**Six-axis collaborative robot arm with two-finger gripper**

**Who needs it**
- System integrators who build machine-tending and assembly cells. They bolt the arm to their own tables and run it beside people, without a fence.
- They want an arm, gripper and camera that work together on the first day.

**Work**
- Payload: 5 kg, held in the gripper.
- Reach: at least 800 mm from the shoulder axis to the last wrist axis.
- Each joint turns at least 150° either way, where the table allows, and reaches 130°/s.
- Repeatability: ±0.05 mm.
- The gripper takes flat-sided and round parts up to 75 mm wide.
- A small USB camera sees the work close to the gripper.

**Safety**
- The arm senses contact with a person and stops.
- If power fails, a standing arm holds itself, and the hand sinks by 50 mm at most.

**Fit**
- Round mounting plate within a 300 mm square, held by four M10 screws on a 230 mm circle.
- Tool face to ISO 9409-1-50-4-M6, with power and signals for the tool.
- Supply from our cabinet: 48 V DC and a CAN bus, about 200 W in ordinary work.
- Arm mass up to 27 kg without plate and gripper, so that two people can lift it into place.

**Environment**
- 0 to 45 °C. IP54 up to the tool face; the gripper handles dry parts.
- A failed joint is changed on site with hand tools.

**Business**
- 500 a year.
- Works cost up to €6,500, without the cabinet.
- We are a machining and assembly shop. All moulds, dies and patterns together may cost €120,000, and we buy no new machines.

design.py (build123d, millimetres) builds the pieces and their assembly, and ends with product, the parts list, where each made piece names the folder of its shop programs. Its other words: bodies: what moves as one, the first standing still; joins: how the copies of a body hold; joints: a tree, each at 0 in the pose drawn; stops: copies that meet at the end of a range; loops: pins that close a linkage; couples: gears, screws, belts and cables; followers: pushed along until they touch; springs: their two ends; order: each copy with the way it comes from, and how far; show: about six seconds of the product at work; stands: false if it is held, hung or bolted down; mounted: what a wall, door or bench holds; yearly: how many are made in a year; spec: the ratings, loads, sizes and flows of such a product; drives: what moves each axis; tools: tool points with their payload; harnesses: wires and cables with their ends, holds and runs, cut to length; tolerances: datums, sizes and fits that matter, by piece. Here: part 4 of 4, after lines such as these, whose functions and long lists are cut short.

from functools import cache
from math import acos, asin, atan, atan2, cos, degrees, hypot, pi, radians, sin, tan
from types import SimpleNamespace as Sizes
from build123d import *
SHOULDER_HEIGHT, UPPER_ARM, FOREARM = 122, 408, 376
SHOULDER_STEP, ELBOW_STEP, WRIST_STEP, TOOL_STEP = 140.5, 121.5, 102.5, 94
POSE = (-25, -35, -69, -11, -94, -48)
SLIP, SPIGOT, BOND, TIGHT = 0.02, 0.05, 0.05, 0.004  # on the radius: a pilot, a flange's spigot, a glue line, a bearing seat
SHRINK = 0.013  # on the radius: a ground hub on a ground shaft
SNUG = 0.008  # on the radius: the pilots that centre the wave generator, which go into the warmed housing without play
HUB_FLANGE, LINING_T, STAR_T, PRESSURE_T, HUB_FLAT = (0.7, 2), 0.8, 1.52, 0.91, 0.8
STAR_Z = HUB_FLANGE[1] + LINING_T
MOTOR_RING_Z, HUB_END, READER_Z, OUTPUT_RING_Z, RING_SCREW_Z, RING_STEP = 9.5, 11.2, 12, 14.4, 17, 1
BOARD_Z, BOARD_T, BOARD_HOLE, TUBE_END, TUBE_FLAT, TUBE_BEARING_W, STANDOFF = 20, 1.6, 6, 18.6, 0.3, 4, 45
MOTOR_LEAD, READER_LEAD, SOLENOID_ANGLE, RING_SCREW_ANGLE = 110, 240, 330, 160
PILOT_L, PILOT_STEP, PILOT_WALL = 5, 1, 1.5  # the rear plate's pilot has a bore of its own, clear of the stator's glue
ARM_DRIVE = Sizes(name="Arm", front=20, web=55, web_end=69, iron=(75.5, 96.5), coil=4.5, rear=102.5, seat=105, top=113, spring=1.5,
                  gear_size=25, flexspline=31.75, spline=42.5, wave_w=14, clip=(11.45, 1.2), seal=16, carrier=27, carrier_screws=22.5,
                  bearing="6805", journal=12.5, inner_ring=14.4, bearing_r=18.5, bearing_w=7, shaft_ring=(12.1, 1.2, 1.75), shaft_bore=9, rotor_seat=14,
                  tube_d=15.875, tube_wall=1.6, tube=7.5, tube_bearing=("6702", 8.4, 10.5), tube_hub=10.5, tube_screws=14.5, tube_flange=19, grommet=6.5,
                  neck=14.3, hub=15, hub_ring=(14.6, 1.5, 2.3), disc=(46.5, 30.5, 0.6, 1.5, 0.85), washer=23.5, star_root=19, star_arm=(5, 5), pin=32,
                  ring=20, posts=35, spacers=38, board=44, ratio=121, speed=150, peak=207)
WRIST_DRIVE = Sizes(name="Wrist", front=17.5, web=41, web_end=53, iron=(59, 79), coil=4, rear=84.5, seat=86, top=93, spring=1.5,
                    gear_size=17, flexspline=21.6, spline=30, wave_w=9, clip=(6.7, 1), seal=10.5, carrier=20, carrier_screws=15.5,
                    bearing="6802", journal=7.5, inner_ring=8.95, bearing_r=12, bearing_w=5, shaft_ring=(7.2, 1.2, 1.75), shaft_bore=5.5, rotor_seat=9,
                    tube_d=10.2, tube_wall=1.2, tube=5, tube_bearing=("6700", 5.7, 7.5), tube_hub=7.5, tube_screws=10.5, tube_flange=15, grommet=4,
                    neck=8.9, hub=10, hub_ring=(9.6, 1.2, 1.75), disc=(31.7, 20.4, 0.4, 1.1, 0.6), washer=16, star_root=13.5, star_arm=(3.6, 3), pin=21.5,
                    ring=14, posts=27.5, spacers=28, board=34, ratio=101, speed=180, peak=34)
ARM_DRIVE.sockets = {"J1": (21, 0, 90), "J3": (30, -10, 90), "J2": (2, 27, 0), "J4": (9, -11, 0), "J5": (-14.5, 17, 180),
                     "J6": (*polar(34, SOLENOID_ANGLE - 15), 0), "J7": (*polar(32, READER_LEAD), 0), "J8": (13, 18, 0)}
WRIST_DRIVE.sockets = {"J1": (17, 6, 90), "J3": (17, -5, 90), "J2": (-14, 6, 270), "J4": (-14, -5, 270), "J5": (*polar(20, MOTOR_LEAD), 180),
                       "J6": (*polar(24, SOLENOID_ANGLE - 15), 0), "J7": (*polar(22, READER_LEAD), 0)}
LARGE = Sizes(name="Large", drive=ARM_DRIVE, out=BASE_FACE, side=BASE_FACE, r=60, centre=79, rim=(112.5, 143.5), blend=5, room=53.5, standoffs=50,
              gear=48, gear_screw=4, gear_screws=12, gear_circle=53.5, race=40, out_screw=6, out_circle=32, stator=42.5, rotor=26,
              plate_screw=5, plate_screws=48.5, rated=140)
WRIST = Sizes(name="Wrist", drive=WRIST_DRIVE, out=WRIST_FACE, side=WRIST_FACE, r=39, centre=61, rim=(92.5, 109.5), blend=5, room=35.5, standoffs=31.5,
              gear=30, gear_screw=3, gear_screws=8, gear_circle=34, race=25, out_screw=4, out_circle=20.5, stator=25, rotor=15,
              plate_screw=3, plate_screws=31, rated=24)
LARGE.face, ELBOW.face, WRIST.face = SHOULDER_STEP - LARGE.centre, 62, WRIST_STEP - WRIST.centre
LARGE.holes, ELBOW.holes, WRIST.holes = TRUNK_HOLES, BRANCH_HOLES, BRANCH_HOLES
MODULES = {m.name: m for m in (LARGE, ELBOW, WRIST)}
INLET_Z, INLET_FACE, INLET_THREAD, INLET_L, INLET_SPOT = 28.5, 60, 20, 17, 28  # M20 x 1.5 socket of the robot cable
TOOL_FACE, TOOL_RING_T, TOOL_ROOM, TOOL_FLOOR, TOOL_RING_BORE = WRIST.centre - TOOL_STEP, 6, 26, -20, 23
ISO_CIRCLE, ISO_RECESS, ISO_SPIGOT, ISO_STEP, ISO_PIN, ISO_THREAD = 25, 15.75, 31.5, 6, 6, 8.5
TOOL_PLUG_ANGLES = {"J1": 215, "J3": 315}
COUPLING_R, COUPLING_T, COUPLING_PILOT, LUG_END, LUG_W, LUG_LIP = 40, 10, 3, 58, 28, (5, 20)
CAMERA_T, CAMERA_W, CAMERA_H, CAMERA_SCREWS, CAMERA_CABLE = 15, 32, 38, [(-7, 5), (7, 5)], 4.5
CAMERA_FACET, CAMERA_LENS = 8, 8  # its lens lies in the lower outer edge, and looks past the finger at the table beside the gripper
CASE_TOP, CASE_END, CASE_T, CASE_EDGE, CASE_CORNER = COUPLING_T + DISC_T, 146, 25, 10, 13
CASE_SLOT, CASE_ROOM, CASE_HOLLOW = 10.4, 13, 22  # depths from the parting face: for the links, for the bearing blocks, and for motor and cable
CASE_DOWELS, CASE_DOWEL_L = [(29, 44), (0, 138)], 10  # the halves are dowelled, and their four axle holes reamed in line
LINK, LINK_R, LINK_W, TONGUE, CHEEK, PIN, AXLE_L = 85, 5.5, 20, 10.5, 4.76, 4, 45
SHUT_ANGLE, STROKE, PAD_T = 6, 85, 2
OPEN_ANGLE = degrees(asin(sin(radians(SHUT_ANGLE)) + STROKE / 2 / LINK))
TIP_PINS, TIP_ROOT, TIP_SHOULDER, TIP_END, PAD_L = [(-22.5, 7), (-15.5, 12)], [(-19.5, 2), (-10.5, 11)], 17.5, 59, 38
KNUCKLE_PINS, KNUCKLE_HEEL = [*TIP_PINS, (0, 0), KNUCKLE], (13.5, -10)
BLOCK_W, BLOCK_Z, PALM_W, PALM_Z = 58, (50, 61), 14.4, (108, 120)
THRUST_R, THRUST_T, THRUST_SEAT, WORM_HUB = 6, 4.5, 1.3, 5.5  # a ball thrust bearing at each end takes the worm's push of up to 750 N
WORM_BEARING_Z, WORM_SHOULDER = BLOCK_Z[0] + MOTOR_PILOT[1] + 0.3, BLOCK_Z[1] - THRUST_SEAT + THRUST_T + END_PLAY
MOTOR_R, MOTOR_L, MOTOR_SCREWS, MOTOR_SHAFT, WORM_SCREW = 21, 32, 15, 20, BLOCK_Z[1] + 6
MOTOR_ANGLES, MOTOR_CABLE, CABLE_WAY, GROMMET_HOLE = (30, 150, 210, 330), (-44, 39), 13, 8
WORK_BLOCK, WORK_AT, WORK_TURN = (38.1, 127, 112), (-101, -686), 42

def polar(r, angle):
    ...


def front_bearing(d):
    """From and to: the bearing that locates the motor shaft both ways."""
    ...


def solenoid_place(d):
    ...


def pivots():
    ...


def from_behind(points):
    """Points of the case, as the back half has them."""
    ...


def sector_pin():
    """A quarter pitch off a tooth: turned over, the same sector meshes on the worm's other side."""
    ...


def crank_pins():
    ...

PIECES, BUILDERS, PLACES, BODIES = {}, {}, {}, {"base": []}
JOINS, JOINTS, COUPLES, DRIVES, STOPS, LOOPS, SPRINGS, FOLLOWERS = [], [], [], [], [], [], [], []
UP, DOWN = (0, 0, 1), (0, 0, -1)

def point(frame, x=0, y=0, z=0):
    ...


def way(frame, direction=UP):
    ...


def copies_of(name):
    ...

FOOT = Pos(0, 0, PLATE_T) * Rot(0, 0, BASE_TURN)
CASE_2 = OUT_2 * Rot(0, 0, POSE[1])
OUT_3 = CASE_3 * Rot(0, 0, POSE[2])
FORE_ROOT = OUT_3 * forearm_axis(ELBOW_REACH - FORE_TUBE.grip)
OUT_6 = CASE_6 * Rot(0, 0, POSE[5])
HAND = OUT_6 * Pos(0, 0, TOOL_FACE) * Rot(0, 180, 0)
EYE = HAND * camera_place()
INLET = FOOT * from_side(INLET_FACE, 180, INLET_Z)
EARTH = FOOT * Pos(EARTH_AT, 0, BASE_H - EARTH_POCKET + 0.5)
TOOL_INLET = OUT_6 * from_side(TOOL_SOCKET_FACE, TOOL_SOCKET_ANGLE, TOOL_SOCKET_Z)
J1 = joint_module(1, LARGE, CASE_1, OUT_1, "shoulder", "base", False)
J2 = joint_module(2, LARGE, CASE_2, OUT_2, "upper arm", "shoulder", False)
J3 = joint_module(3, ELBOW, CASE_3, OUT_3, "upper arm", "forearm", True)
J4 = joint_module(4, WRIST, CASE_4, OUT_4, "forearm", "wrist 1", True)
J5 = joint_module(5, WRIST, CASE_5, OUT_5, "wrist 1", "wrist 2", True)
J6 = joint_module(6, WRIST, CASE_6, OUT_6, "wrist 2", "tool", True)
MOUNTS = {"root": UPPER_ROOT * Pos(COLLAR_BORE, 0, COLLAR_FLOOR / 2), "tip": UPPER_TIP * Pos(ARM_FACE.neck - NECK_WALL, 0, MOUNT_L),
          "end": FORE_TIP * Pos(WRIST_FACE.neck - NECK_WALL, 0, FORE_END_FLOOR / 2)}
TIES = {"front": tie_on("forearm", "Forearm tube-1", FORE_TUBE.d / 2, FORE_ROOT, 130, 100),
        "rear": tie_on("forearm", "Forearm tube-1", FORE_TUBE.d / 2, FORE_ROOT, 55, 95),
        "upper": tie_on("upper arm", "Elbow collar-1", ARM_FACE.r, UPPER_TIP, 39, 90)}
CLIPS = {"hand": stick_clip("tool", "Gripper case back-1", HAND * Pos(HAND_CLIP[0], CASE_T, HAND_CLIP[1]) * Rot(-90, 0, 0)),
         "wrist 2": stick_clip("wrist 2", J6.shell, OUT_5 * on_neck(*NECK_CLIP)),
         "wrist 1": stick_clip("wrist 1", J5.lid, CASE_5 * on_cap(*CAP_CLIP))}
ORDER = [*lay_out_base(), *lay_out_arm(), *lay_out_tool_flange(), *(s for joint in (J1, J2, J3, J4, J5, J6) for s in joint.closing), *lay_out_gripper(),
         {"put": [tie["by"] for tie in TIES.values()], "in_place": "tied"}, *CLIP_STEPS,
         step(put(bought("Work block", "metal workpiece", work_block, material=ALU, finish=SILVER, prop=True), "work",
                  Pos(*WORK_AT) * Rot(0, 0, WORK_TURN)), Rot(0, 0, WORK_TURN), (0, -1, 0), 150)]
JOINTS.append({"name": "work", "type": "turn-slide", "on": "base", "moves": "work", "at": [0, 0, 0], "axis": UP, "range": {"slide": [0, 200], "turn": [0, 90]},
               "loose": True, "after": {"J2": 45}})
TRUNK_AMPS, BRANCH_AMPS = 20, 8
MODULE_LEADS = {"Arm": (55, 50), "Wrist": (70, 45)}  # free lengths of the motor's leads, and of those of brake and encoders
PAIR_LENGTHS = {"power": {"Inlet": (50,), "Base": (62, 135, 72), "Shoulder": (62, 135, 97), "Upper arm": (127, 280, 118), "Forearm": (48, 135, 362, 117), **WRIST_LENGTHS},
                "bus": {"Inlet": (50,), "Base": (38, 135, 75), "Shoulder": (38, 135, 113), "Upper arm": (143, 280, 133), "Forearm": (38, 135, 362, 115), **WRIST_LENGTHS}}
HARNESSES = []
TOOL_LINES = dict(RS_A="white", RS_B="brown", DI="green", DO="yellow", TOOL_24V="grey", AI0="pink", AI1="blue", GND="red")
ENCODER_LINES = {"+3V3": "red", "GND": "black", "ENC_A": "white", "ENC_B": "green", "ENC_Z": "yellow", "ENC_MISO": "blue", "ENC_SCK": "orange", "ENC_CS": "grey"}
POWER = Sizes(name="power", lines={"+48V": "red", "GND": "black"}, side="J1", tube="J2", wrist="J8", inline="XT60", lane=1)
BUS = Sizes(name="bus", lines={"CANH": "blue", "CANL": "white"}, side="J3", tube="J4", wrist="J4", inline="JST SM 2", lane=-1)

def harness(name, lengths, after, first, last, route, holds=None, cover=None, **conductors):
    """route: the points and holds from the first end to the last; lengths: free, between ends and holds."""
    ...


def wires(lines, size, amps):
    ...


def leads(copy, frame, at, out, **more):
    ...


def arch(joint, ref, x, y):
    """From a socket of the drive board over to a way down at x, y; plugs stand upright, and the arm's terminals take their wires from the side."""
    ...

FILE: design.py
def module_leads(name, joint):
    m, d, case = joint.m, joint.m.drive, joint.case
    motor, short = MODULE_LEADS[d.name]
    socket = lambda ref: {"board": joint.board, "ref": ref}
    notch = lambda angle, z, inset: point(case, *polar(d.board - inset, angle), d.top + z)
    over = lambda ref, angle, inset: arch(joint, ref, *polar(d.board - inset, angle))
    harness(f"{name} motor", [motor], joint.board, socket("J5") | {"fitted_in_place": d is WRIST_DRIVE},
            leads(joint.stator, case * Rot(0, 0, MOTOR_LEAD), (m.stator - 3.5, 0, d.iron[1] + d.coil), (0.6, 0, 0.8), pitch=2),
            [*over("J5", MOTOR_LEAD, 2), notch(MOTOR_LEAD, BOARD_Z, 2), notch(MOTOR_LEAD, STAR_Z, 2), notch(MOTOR_LEAD, 0, 3)],
            wires=wires(dict(U="yellow", V="green", W="blue"), *(("AWG16 PTFE", 8.3) if d is ARM_DRIVE else ("AWG22 PTFE", 2))))
    harness(f"{name} brake", [short], joint.board, socket("J6"), leads(joint.solenoid, case * solenoid_place(d), (5.5, 0, 12), (1, 0, 0), pitch=1.2),
            [*over("J6", SOLENOID_ANGLE, 1), notch(SOLENOID_ANGLE, BOARD_Z - 1, 1)], wires=wires(dict(BRAKE_48V="red", BRAKE="black"), "AWG28 PTFE", 0.08))
    harness(f"{name} encoders", [short], joint.board, socket("J7"),
            leads(joint.reader, case * Rot(0, 0, READER_LEAD + 4), (d.ring + 7.5, 0, d.top + READER_Z + 2.8), (1, 0, 0), pitch=0.72),
            [*over("J7", READER_LEAD, 1), notch(READER_LEAD, BOARD_Z + 1, 1)], wires=wires(ENCODER_LINES, "AWG30 PTFE", 0.05))


def side_way(joint, pair):
    """From the board down the housing's wire way, and out through the middle of its side face."""
    m, y = joint.m, 2.5 * pair.lane
    x = m.stator + 7
    return [*arch(joint, pair.side, x, y), point(joint.case, x, y, m.drive.seat + 2), point(joint.case, x - 1.5 * pair.lane, y / 2, m.centre + 12),
            point(joint.case, m.face - 4, -y * 0.7, m.centre + 0.5)]


def tube_way(joint, pair, ref=None):
    """From the socket to the board's grommet, and down the wire tube, in which the pair twists, to the grommet in the output face."""
    d, y = joint.m.drive, joint.m.holes[pair.name][0]
    turn = (joint.case.inverse() * joint.out).orientation.Z
    twist = [point(joint.case * Rot(0, 0, k * turn / 4), 0, y, (4 - k) * (d.top + BOARD_Z) / 4) for k in (1, 2, 3)]
    return [*arch(joint, ref or pair.tube, 0, y), "board", *twist, "output"], {
        "board": {"by": joint.anchor, "at": point(joint.case, 0, y, d.top + BOARD_Z + 1), "along": way(joint.case)},
        "output": {"by": joint.grommet, "at": point(joint.out, 0, y, 1), "along": way(joint.out)}}


def mount_holds(pair, *names):
    return {name: {"tie": f"Tie mount-{list(MOUNTS).index(name) + 1}", "at": point(MOUNTS[name], -5.6, -1.5 * pair.lane, 1.7 * pair.lane), "along": way(MOUNTS[name])}
            for name in names}


def arm_wiring(pair):
    socket = lambda board, ref, **more: {"board": board, "ref": ref, "keyed": "side and tube sockets are in parallel, so either will do", **more}
    trunk, branch, light = ((("AWG14 flex PTFE", TRUNK_AMPS), ("AWG18 flex PTFE", BRANCH_AMPS), ("AWG20 flex PTFE", 0.6)) if pair is POWER
                            else (("AWG26 silicone", 0.05),) * 3)
    fused = lambda nets: {nets: "red", "GND": "black"} if pair is POWER else pair.lines
    side = lambda joint, after: socket(joint.board, pair.side, after=after)
    # A plug doesn't pass a wrist's tube, and is pushed on over its crimped contacts on the bench; the arm's terminal faces the tube
    tube = lambda joint: socket(joint.board, pair.tube, fitted_in_place=joint.m is WRIST,
                                out=way(joint.case, (0, -1, 0) if pair is POWER and joint.m is LARGE else UP))
    y = 3 * pair.lane

    def lay(name, after, first, last, size, route, holds=None, lines=pair.lines):
        harness(f"{name} {pair.name}", PAIR_LENGTHS[pair.name][name], after, first, last, route, holds, "twisted" if pair is BUS else None, wires=wires(lines, *size))

    route, holds = tube_way(J1, pair)
    inline = lambda out, mate: {"by": pair.inline, "at": point(FOOT, 4, 6 * y, 10), "out": way(FOOT, (out, 0, 0)), "row": way(FOOT, (0, 1, 0)),
                                "mates": f"{mate} {pair.name}.b"}
    lay("Inlet", "Base socket-1", leads("Base socket-1", INLET, (0, -y, -INLET_L), DOWN, pitch=2), inline(-1, "Base"), trunk, [point(FOOT, -26, 3 * y, 21)])
    lay("Base", J1.anchor, tube(J1), inline(1, "Inlet") | {"after": "@J1"}, trunk, [*route, point(FOOT, 8, y, 26), point(FOOT, 28, 3 * y, 16)], holds)
    route, holds = tube_way(J2, pair)
    lay("Shoulder", J2.anchor, tube(J2), side(J1, "@J2"), trunk, route + side_way(J1, pair)[::-1], holds)
    lay("Upper arm", "Tie mount-2", side(J2, "@upper link"), side(J3, "@J3"), trunk, [*side_way(J2, pair), "root", "tip", *side_way(J3, pair)[::-1]],
        mount_holds(pair, "root", "tip"))
    route, holds = tube_way(J3, pair, pair.wrist)
    lay("Forearm", J3.anchor, socket(J3.board, pair.wrist), side(J4, "@J4"), branch,
        [*route, point(OUT_3, -14, y, -28), point(FORE_ROOT, y), "end", *side_way(J4, pair)[::-1]],
        holds | {"end": mount_holds(pair, "end")["end"] | {"after": "@forearm link"}}, fused("WRIST_48V>+48V"))
    for name, after, inner, outer in (("Wrist 1", "@J5", J4, J5), ("Wrist 2", "@J6", J5, J6)):
        route, holds = tube_way(inner, pair)
        lay(name, inner.anchor, tube(inner), side(outer, after), branch, route + side_way(outer, pair)[::-1], holds)
    route, holds = tube_way(J6, pair)
    turn = TOOL_PLUG_ANGLES[pair.side] - 180
    slack = [point(OUT_6, *polar(r, turn + a), z) for r, a, z in ((13, 95, -6), (18, 45, -5), (13, 0, -8))]  # to unplug with the flange held off
    lay("Tool", J6.anchor, tube(J6), socket("Tool board-1", pair.side), light, route + slack, holds, fused("+48V>IN_48V"))


def outside_wiring():
    harness("Earth", [92], "Earth screw-1", leads("Base socket-1", INLET, (-5, 0, -INLET_L), DOWN, pitch=2.5),
            {"on": "Earth screw-1", "by": "ring M4", "at": point(EARTH), "out": way(EARTH, (-1, 0, 0)), "row": UP}, [point(FOOT, 0, 18, 35)],
            wires=[["PE", "a.1", "b.1", "AWG14 green-yellow", 0], ["SCREEN>PE", "a.2", "b.1", "AWG22 black", 0]])
    cores = lambda lines, amps: [[net, str(k + 1), str(k + 1), colour, amps[net]] for k, (net, colour) in enumerate(lines.items()) if net in amps]
    harness("Tool socket", [15], "@tool socket", {"board": "Tool board-1", "ref": "J5", "fitted_in_place": True},
            leads("Tool socket-1", TOOL_INLET, (0, 0, -7), DOWN, pitch=0.8), [],
            wires=wires(TOOL_LINES, "AWG28 PTFE", 0.5))
    x, z = MOTOR_CABLE
    harness("Gripper", [49, 95], "Gripper plug-1", leads("Gripper motor-1", HAND, (*polar(MOTOR_R, 205), z), (-1, 0, 0)),
            {"on": "Tool socket-1", "drawn": "Gripper plug-1", "by": "M8 8", "at": point(TOOL_INLET, 18, 0, 16), "out": way(TOOL_INLET, (1, 0, 0)),
             "fitted_in_place": True},
            [point(HAND, x + 7, -2, z), "grommet", point(HAND, x + 8, 48, z), point(HAND, -12, 57, z - 10)],
            {"grommet": {"by": "Gripper grommet-1", "at": point(HAND, x, CASE_T, z), "along": way(HAND, (0, 1, 0))}},
            cables=[{"kind": "4x0.14 screened cable", "d": 4, "from": "a", "to": "b", "cores": cores(TOOL_LINES, dict(TOOL_24V=0.8, GND=0.8, RS_A=0.05, RS_B=0.05))}])
    harness("Robot cable", [295], "Robot cable plug-1", {"on": "Base socket-1", "drawn": "Robot cable gland-1", "by": "M23 6", "at": point(INLET, z=62),
                                                         "out": way(INLET)},
            {"by": "open", "at": [270, 280, 5], "out": [-0.55, -0.8, 0.24]}, [[175, 125, 50]],
            cables=[{"kind": "6x0.34 grey hybrid cable, 3 x 4 and a screened twisted pair of 120 ohms with its drain wire", "d": 11, "from": "a", "to": "b",
                     "cores": cores({"+48V": "red 4 mm2", "GND": "black 4 mm2", **BUS.lines, "PE": "green-yellow 4 mm2", "SCREEN": "grey"},
                                    {"+48V": TRUNK_AMPS, "GND": TRUNK_AMPS, "CANH": 0.05, "CANL": 0.05, "PE": 0, "SCREEN": 0})}])
    harness("Camera", [85, 315, 380, 420, 76, 460, 940], CLIPS["wrist 1"]["by"],
            leads("Wrist camera-1", EYE * Rot(0, 0, 90), (CAMERA_W / 2, CAMERA_T / 2, CAMERA_H - CAMERA_FACET), (0.5, 0, 0.87)),
            {"by": "open", "at": [-30, 190, 2.5], "out": [-0.36, 0.8, 0.48]},
            [point(HAND, 42, 31, 83), "hand", [-110, -650, 185], [-75, -620, 200], [-60, -605, 240], [-70, -610, 275], [-100, -630, 305], [-135, -655, 330],
             "wrist 2", [-175, -675, 410], [-150, -670, 450], [-95, -660, 445], [-73, -655, 405], [-90, -625, 350], [-115, -585, 340],
             "wrist 1", [-105, -485, 325], [-60, -480, 290], [-35, -530, 295], [-50, -555, 360], [-60, -530, 410], [-40, -490, 445], "front", "rear",
             [0, -295, 525], [-3, -270, 586], [-47, -225, 598], [-103, -180, 569],
             [-140, -150, 500], "upper", [-145, -20, 320], [-150, 130, 230], [-150, 320, 150], [-100, 320, 60]],
            TIES | CLIPS, cables=[{"kind": "black USB robot cable, torsion rated", "d": CAMERA_CABLE, "from": "a", "to": "b", "amps": 0.3}])


for number, module in enumerate((J1, J2, J3, J4, J5, J6), 1):
    module_leads(f"J{number}", module)
arm_wiring(POWER)
arm_wiring(BUS)
outside_wiring()


def upright(height, turn=0):
    """The joint angles that set the hand plumb over the block, this much higher and this far round the base."""
    aside, distance = SHOULDER_STEP - ELBOW_STEP + WRIST_STEP, hypot(*WORK_AT)
    out, up = (distance**2 - aside**2) ** 0.5 - WRIST_STEP, point(HAND)[2] + TOOL_STEP + height - point(CASE_2)[2]
    span = hypot(out, up)
    base = degrees(asin(aside / distance) - atan(WORK_AT[0] / WORK_AT[1]))
    shoulder = degrees(atan2(up, out) + acos((UPPER_ARM**2 + span**2 - FOREARM**2) / (2 * UPPER_ARM * span))) - 90
    elbow = degrees(acos((UPPER_ARM**2 + FOREARM**2 - span**2) / (2 * UPPER_ARM * FOREARM))) - 180
    angles = (POSE[0] + base + turn, shoulder, elbow, shoulder + elbow + 90, -90, WORK_TURN - 90 - base)
    return {f"J{k + 1}": round(a - POSE[k], 2) for k, a in enumerate(angles)}


PINCH = round(OPEN_ANGLE - degrees(asin(sin(radians(SHUT_ANGLE)) + WORK_BLOCK[0] / 2 / LINK)), 1)
SHOW = [{"move": upright(0), "seconds": 0.4}, {"move": {"grip": PINCH}, "seconds": 0.7}, {"move": {**upright(40), "work.slide": 40}, "seconds": 0.5},
        {"move": {**upright(40, 90), "work.turn": 90}, "seconds": 1.3}, {"move": {**upright(0, 90), "work.slide": 0}, "seconds": 0.5},
        {"move": {"grip": 0}, "seconds": 0.7}, {"move": upright(200, 90), "seconds": 0.8},
        {"move": {"J1": 50, "J2": 30, "J3": 5, "J4": 35, "J5": -35, "J6": 180}, "seconds": 1.6}]


# ---------------------------------------------------------------- Sizes that are held closer than usual
def held(*features, **more):
    return {"general": "ISO 2768-mK", "features": list(features), **more}


def pin_holes(points, z=2):
    """Holes that are reamed in one set-up, for pins that pass through three pieces."""
    return [{"at": [x, y, z], "position": 0.015} for x, y in points]


def case_tolerances(dowels):
    """The axles' holes, the dowels' holes, and the faces that take the worm's thrust."""
    thrust = [{"at": [x, y, CASE_ROOM - 1], "place": 0.02} for x, y in ((BLOCK_W / 2 - 5, BLOCK_Z[0]), (0, PALM_Z[1]))]
    return held(*pin_holes(pivots(), CASE_T - 3), *pin_holes(dowels), *thrust)


def faces_at(*points):
    """Faces (r, z) in the stack that sets the bearings' preload and the encoders' gaps."""
    return [{"at": [0, -r, z], "place": 0.03} for r, z in points]


def in_line(r, z, size, zone=0.015):
    return {"at": [-r, 0, z], "size": size, "position": zone}


def module_tolerances(m):
    """The gear's face and seat are the datums; at their limits, the seats and pilots leave the wave generator 0.025 off them."""
    d, shoulder, floor = m.drive, front_bearing(m.drive)[1], m.drive.rear + m.drive.bearing_w
    gear, pilot = [SNUG - m.gear, 0, d.front + 3], m.stator + PILOT_STEP
    return {f"{m.name} housing": held({"at": gear, "size": "JS6"}, in_line(d.bearing_r - TIGHT, shoulder - 2, "JS6"),
                                      in_line(pilot - SNUG, d.seat - 2, "JS6", 0.02), *faces_at((d.bearing_r - 0.7, shoulder), (pilot + 1.5, d.seat)),
                                      datums=[[-m.gear - 1, 0, d.front], gear]),
            f"{m.name} rear plate": held({"at": [-pilot, 0, d.seat - 2], "size": "js6"}, in_line(d.bearing_r + TIGHT / 2, d.rear + 2, "H6"),
                                         *faces_at((d.bearing_r - 1, floor + d.spring), (d.bearing_r, d.top)),
                                         datums=[[-pilot - 1.5, 0, d.seat], [-pilot, 0, d.seat - 2]]),
            f"{d.name} motor shaft": held(*faces_at((d.journal + 0.6, d.rear)), datums=[[-d.journal - 0.6, 0, shoulder], [-d.journal - TIGHT, 0, shoulder - 2]]),
            f"{d.name} brake hub": held(*faces_at((d.hub + 2, d.top + HUB_FLANGE[1]), (d.hub - 0.6, d.top + MOTOR_RING_Z)),
                                        datums=[[-d.neck + 0.5, 0, floor], [-d.journal - TIGHT + SHRINK, 0, d.top]])}


TOLERANCES = {"Tool flange": held(*({"at": [x, 0, TOOL_FACE + 3], "size": "H7", "position": 0.02} for x in (-ISO_CIRCLE, 0)),
                                  datums=[[ISO_CIRCLE, 0, TOOL_FACE], [ISO_RECESS, 0, TOOL_FACE + 3]]),
              "Gripper coupling": held({"at": [ISO_CIRCLE, 0, COUPLING_T / 2], "position": 0.02}, datums=[[-ISO_CIRCLE, 0, 0], [ISO_RECESS - SPIGOT, 0, -1.5]]),
              "Finger crank": held(*pin_holes([(0, 0), *crank_pins()])), "Gripper worm sector": held(*pin_holes([(0, 0), sector_pin()])),
              "Finger knuckle": held(*pin_holes(KNUCKLE_PINS)), "Fingertip": held(*pin_holes(TIP_PINS)),
              "Gripper case front": case_tolerances(CASE_DOWELS), "Gripper case back": case_tolerances(from_behind(CASE_DOWELS)),
              "Gripper motor block": held(*faces_at((THRUST_R - 1, BLOCK_Z[1] - THRUST_SEAT)), datums=[[MOTOR_R, 0, BLOCK_Z[0] + 0.03]]),
              "Gripper palm": held(*faces_at((THRUST_R - 1, PALM_Z[0] + THRUST_SEAT)), datums=[[0, 0, PALM_Z[1] - 0.03]]),
              "Gripper worm": held(*faces_at((4, PALM_Z[0] + THRUST_SEAT - THRUST_T)), datums=[[0, -4, WORM_SHOULDER]]),
              **{name: sizes for m in MODULES.values() for name, sizes in module_tolerances(m).items()},
              "together": [["Upper arm tube", "Shoulder collar"], ["Upper arm tube", "Elbow collar"], ["Forearm tube", "Elbow"], ["Forearm tube", "Forearm end"],
                           ["Gripper case front", "Gripper case back"]]}

if __name__ == "__main__":
    assembly = Compound(children=[
        *copies_of("Large housing"),  # Large housing
        *copies_of("Large motor stator"),  # Large motor stator
        *copies_of("Large motor rotor"),  # Large motor rotor
        *copies_of("Arm motor shaft"),  # Arm motor shaft
        *copies_of("Arm motor bearing inner ring"),  # Arm motor bearing inner ring
        *copies_of("Arm motor bearing outer ring"),  # Arm motor bearing outer ring
        *copies_of("Arm shaft snap ring"),  # Arm shaft snap ring
        *copies_of("Arm seal carrier"),  # Arm seal carrier
        *copies_of("Arm carrier O-ring"),  # Arm carrier O-ring
        *copies_of("Countersunk screw M3x12, thread lock"),  # Countersunk screw M3x12, thread lock
        *copies_of("Arm wave spring"),  # Arm wave spring
        *copies_of("Arm shaft seal"),  # Arm shaft seal
        *copies_of("Large rear plate"),  # Large rear plate
        *copies_of("Cap screw M5x16, thread lock"),  # Cap screw M5x16, thread lock
        *copies_of("Cap screw M4x16, thread lock"),  # Cap screw M4x16, thread lock
        *copies_of("Large crossed roller bearing outer ring"),  # Large crossed roller bearing outer ring
        *copies_of("Large crossed roller bearing inner ring"),  # Large crossed roller bearing inner ring
        *copies_of("Large crossed roller bearing lip seal"),  # Large crossed roller bearing lip seal
        *copies_of("Large gear O-ring"),  # Large gear O-ring
        *copies_of("Large circular spline"),  # Large circular spline
        *copies_of("Large flexspline"),  # Large flexspline
        *copies_of("Large wave generator"),  # Large wave generator
        *copies_of("Arm circlip"),  # Arm circlip
        *copies_of("Cap screw M4x10, thread lock"),  # Cap screw M4x10, thread lock
        *copies_of("Large output ring"),  # Large output ring
        *copies_of("Cap screw M6x12, thread lock"),  # Cap screw M6x12, thread lock
        *copies_of("Large band"),  # Large band
        *copies_of("Large cover ring"),  # Large cover ring
        *copies_of("Large seam seal"),  # Large seam seal
        *copies_of("Arm brake hub"),  # Arm brake hub
        *copies_of("Arm brake star"),  # Arm brake star
        *copies_of("Arm brake lining"),  # Arm brake lining
        *copies_of("Arm brake pressure washer"),  # Arm brake pressure washer
        *copies_of("Arm brake disc spring"),  # Arm brake disc spring
        *copies_of("Arm hub snap ring"),  # Arm hub snap ring
        *copies_of("Brake solenoid"),  # Brake solenoid
        *copies_of("Brake pin"),  # Brake pin
        *copies_of("Brake pin guide"),  # Brake pin guide
        *copies_of("Cap screw M2.5x6, thread lock"),  # Cap screw M2.5x6, thread lock
        *copies_of("Arm tube flange"),  # Arm tube flange
        *copies_of("Arm tube flange O-ring"),  # Arm tube flange O-ring
        *copies_of("Arm wire tube"),  # Arm wire tube
        *copies_of("Countersunk screw M3x8, thread lock"),  # Countersunk screw M3x8, thread lock
        *copies_of("Arm tube bearing inner ring"),  # Arm tube bearing inner ring
        *copies_of("Arm tube bearing outer ring"),  # Arm tube bearing outer ring
        *copies_of("Arm wire grommet"),  # Arm wire grommet
        *copies_of("Board grommet"),  # Board grommet
        *copies_of("Trunk wire grommet"),  # Trunk wire grommet
        *copies_of("Trunk board grommet"),  # Trunk board grommet
        *copies_of("Arm motor encoder ring"),  # Arm motor encoder ring
        *copies_of("Arm output encoder ring"),  # Arm output encoder ring
        *copies_of("Set screw M2x3, thread lock"),  # Set screw M2x3, thread lock
        *copies_of("Arm encoder reader"),  # Arm encoder reader
        *copies_of("Reader post"),  # Reader post
        *copies_of("Board spacer"),  # Board spacer
        *copies_of("Cap standoff"),  # Cap standoff
        *copies_of("Button screw M3x6, thread lock"),  # Button screw M3x6, thread lock
        *copies_of("Arm drive board"),  # Arm drive board
        *copies_of("Large cap gasket"),  # Large cap gasket
        *copies_of("Large cap"),  # Large cap
        *copies_of("Cover sealing washer"),  # Cover sealing washer
        *copies_of("Cover screw M3x8"),  # Cover screw M3x8
        *copies_of("Elbow housing"),  # Elbow housing
        *copies_of("Elbow motor stator"),  # Elbow motor stator
        *copies_of("Elbow motor rotor"),  # Elbow motor rotor
        *copies_of("Elbow rear plate"),  # Elbow rear plate
        *copies_of("Elbow crossed roller bearing outer ring"),  # Elbow crossed roller bearing outer ring
        *copies_of("Elbow crossed roller bearing inner ring"),  # Elbow crossed roller bearing inner ring
        *copies_of("Elbow crossed roller bearing lip seal"),  # Elbow crossed roller bearing lip seal
        *copies_of("Elbow gear O-ring"),  # Elbow gear O-ring
        *copies_of("Elbow circular spline"),  # Elbow circular spline
        *copies_of("Elbow flexspline"),  # Elbow flexspline
        *copies_of("Elbow wave generator"),  # Elbow wave generator
        *copies_of("Cap screw M3x8, thread lock"),  # Cap screw M3x8, thread lock
        *copies_of("Elbow output ring"),  # Elbow output ring
        *copies_of("Elbow band"),  # Elbow band
        *copies_of("Elbow cover ring"),  # Elbow cover ring
        *copies_of("Elbow seam seal"),  # Elbow seam seal
        *copies_of("Elbow cap gasket"),  # Elbow cap gasket
        *copies_of("Elbow cap"),  # Elbow cap

        *copies_of("Wrist housing"),  # Wrist housing
        *copies_of("Wrist motor stator"),  # Wrist motor stator
        *copies_of("Wrist motor rotor"),  # Wrist motor rotor
        *copies_of("Wrist motor shaft"),  # Wrist motor shaft
        *copies_of("Wrist motor bearing inner ring"),  # Wrist motor bearing inner ring
        *copies_of("Wrist motor bearing outer ring"),  # Wrist motor bearing outer ring
        *copies_of("Wrist shaft snap ring"),  # Wrist shaft snap ring
        *copies_of("Wrist seal carrier"),  # Wrist seal carrier
        *copies_of("Wrist carrier O-ring"),  # Wrist carrier O-ring
        *copies_of("Wrist wave spring"),  # Wrist wave spring
        *copies_of("Wrist shaft seal"),  # Wrist shaft seal
        *copies_of("Wrist rear plate"),  # Wrist rear plate
        *copies_of("Cap screw M3x12, thread lock"),  # Cap screw M3x12, thread lock
        *copies_of("Wrist crossed roller bearing outer ring"),  # Wrist crossed roller bearing outer ring
        *copies_of("Wrist crossed roller bearing inner ring"),  # Wrist crossed roller bearing inner ring
        *copies_of("Wrist crossed roller bearing lip seal"),  # Wrist crossed roller bearing lip seal
        *copies_of("Wrist gear O-ring"),  # Wrist gear O-ring
        *copies_of("Wrist circular spline"),  # Wrist circular spline
        *copies_of("Wrist flexspline"),  # Wrist flexspline
        *copies_of("Wrist wave generator"),  # Wrist wave generator
        *copies_of("Wrist circlip"),  # Wrist circlip
        *copies_of("Wrist output ring"),  # Wrist output ring
        *copies_of("Wrist band"),  # Wrist band
        *copies_of("Wrist cover ring"),  # Wrist cover ring
        *copies_of("Wrist seam seal"),  # Wrist seam seal
        *copies_of("Wrist brake hub"),  # Wrist brake hub
        *copies_of("Wrist brake star"),  # Wrist brake star
        *copies_of("Wrist brake lining"),  # Wrist brake lining
        *copies_of("Wrist brake pressure washer"),  # Wrist brake pressure washer
        *copies_of("Wrist brake disc spring"),  # Wrist brake disc spring
        *copies_of("Wrist hub snap ring"),  # Wrist hub snap ring
        *copies_of("Wrist tube flange"),  # Wrist tube flange
        *copies_of("Wrist tube flange O-ring"),  # Wrist tube flange O-ring
        *copies_of("Wrist wire tube"),  # Wrist wire tube
        *copies_of("Wrist tube bearing inner ring"),  # Wrist tube bearing inner ring
        *copies_of("Wrist tube bearing outer ring"),  # Wrist tube bearing outer ring
        *copies_of("Wrist wire grommet"),  # Wrist wire grommet
        *copies_of("Wrist motor encoder ring"),  # Wrist motor encoder ring
        *copies_of("Wrist output encoder ring"),  # Wrist output encoder ring
        *copies_of("Wrist encoder reader"),  # Wrist encoder reader
        *copies_of("Wrist drive board"),  # Wrist drive board
        *copies_of("Wrist cap gasket"),  # Wrist cap gasket
        *copies_of("Wrist cap"),  # Wrist cap
        *copies_of("Cable tie for 70 mm"),  # Cable tie for 70 mm
        *copies_of("Cable tie for 88 mm"),  # Cable tie for 88 mm
        *copies_of("Cable clip"),  # Cable clip
        *copies_of("Base plate"),  # Base plate
        *copies_of("Base"),  # Base
        *copies_of("Dowel pin 6x20"),  # Dowel pin 6x20
        *copies_of("Base socket"),  # Base socket
        *copies_of("Robot cable plug"),  # Robot cable plug
        *copies_of("Robot cable gland"),  # Robot cable gland
        *copies_of("Washer M8"),  # Washer M8
        *copies_of("Cap screw M8x30, thread lock"),  # Cap screw M8x30, thread lock
        *copies_of("Earth washer"),  # Earth washer
        *copies_of("Earth screw"),  # Earth screw
        *copies_of("Hexagon screw M5x16 with washer, thread lock"),  # Hexagon screw M5x16 with washer, thread lock
        *copies_of("Shoulder collar"),  # Shoulder collar
        *copies_of("Upper arm tube"),  # Upper arm tube
        *copies_of("Elbow collar"),  # Elbow collar
        *copies_of("Upper arm band"),  # Upper arm band
        *copies_of("Elbow"),  # Elbow
        *copies_of("Forearm tube"),  # Forearm tube
        *copies_of("Forearm end"),  # Forearm end
        *copies_of("Dowel pin 4x10"),  # Dowel pin 4x10
        *copies_of("Tie mount"),  # Tie mount
        *copies_of("Cap screw M5x20, thread lock"),  # Cap screw M5x20, thread lock
        *copies_of("Button screw M3x5, thread lock"),  # Button screw M3x5, thread lock
        *copies_of("Hexagon screw M3x12 with washer, thread lock"),  # Hexagon screw M3x12 with washer, thread lock
        *copies_of("Tool flange"),  # Tool flange
        *copies_of("Tool flange ring"),  # Tool flange ring
        *copies_of("Tool board spacer"),  # Tool board spacer
        *copies_of("Tool board"),  # Tool board
        *copies_of("Cap screw M2.5x10, thread lock"),  # Cap screw M2.5x10, thread lock
        *copies_of("Tool socket"),  # Tool socket
        *copies_of("Tool socket lock nut"),  # Tool socket lock nut
        *copies_of("Gripper coupling"),  # Gripper coupling
        *copies_of("Dowel pin 6x12"),  # Dowel pin 6x12
        *copies_of("Cap screw M6x10, thread lock"),  # Cap screw M6x10, thread lock
        *copies_of("Wrist camera"),  # Wrist camera
        *copies_of("Button screw M3x10, thread lock"),  # Button screw M3x10, thread lock
        *copies_of("Gripper base"),  # Gripper base
        *copies_of("Gripper case back"),  # Gripper case back
        *copies_of("Gripper case front"),  # Gripper case front
        *copies_of("Cap screw M3x20, thread lock"),  # Cap screw M3x20, thread lock
        *copies_of("Hardened dowel pin 4x45"),  # Hardened dowel pin 4x45
        *copies_of("Gripper motor block"),  # Gripper motor block
        *copies_of("Gripper palm"),  # Gripper palm
        *copies_of("Gripper worm"),  # Gripper worm
        *copies_of("Worm bearing inner ring"),  # Worm bearing inner ring
        *copies_of("Worm bearing outer ring"),  # Worm bearing outer ring
        *copies_of("Worm end bearing inner ring"),  # Worm end bearing inner ring
        *copies_of("Worm end bearing outer ring"),  # Worm end bearing outer ring
        *copies_of("Worm thrust bearing shaft washer"),  # Worm thrust bearing shaft washer
        *copies_of("Worm thrust bearing seat washer"),  # Worm thrust bearing seat washer
        *copies_of("Gripper motor"),  # Gripper motor
        *copies_of("Gripper motor shaft"),  # Gripper motor shaft
        *copies_of("Cap screw M3x16, thread lock"),  # Cap screw M3x16, thread lock
        *copies_of("Set screw M3x4, thread lock"),  # Set screw M3x4, thread lock
        *copies_of("Gripper grommet"),  # Gripper grommet
        *copies_of("Gripper plug"),  # Gripper plug
        *copies_of("Gripper worm sector"),  # Gripper worm sector
        *copies_of("Finger crank"),  # Finger crank
        *copies_of("Finger outer link"),  # Finger outer link
        *copies_of("Knee spring"),  # Knee spring
        *copies_of("Hardened dowel pin 4x20"),  # Hardened dowel pin 4x20
        *copies_of("Finger inner link"),  # Finger inner link
        *copies_of("Finger knuckle"),  # Finger knuckle
        *copies_of("Fingertip"),  # Fingertip
        *copies_of("Finger pad"),  # Finger pad
        *copies_of("Pivot bush"),  # Pivot bush
        *copies_of("Work block"),  # Work block
    ])

product = {
    "name": "Six-axis collaborative robot arm with two-finger gripper",
    "yearly": 500,
    "pieces": PIECES,
    "bodies": BODIES,
    "joins": JOINS,
    "joints": JOINTS,
    "stops": STOPS,
    "loops": LOOPS,
    "springs": SPRINGS,
    "followers": FOLLOWERS,
    "couples": COUPLES,
    "drives": DRIVES,
    "tools": [{"on": "Tool flange-1", "at": point(HAND), "payload_kg": 5}],
    "harnesses": HARNESSES,
    "order": ORDER,
    "show": SHOW,
    "tolerances": TOLERANCES,
    "stands": False,
    "mounted": ["Base plate-1"],
    # 24 kg of arm, 1.2 kg of gripper and camera, 8.4 kg of round plate
    "spec": {"grams": 33600, "volts": 48, "watts": 200, "ip": 54, "celsius": [0, 45], "mates": [["Tool flange-1", "PCD 50"]]},
}
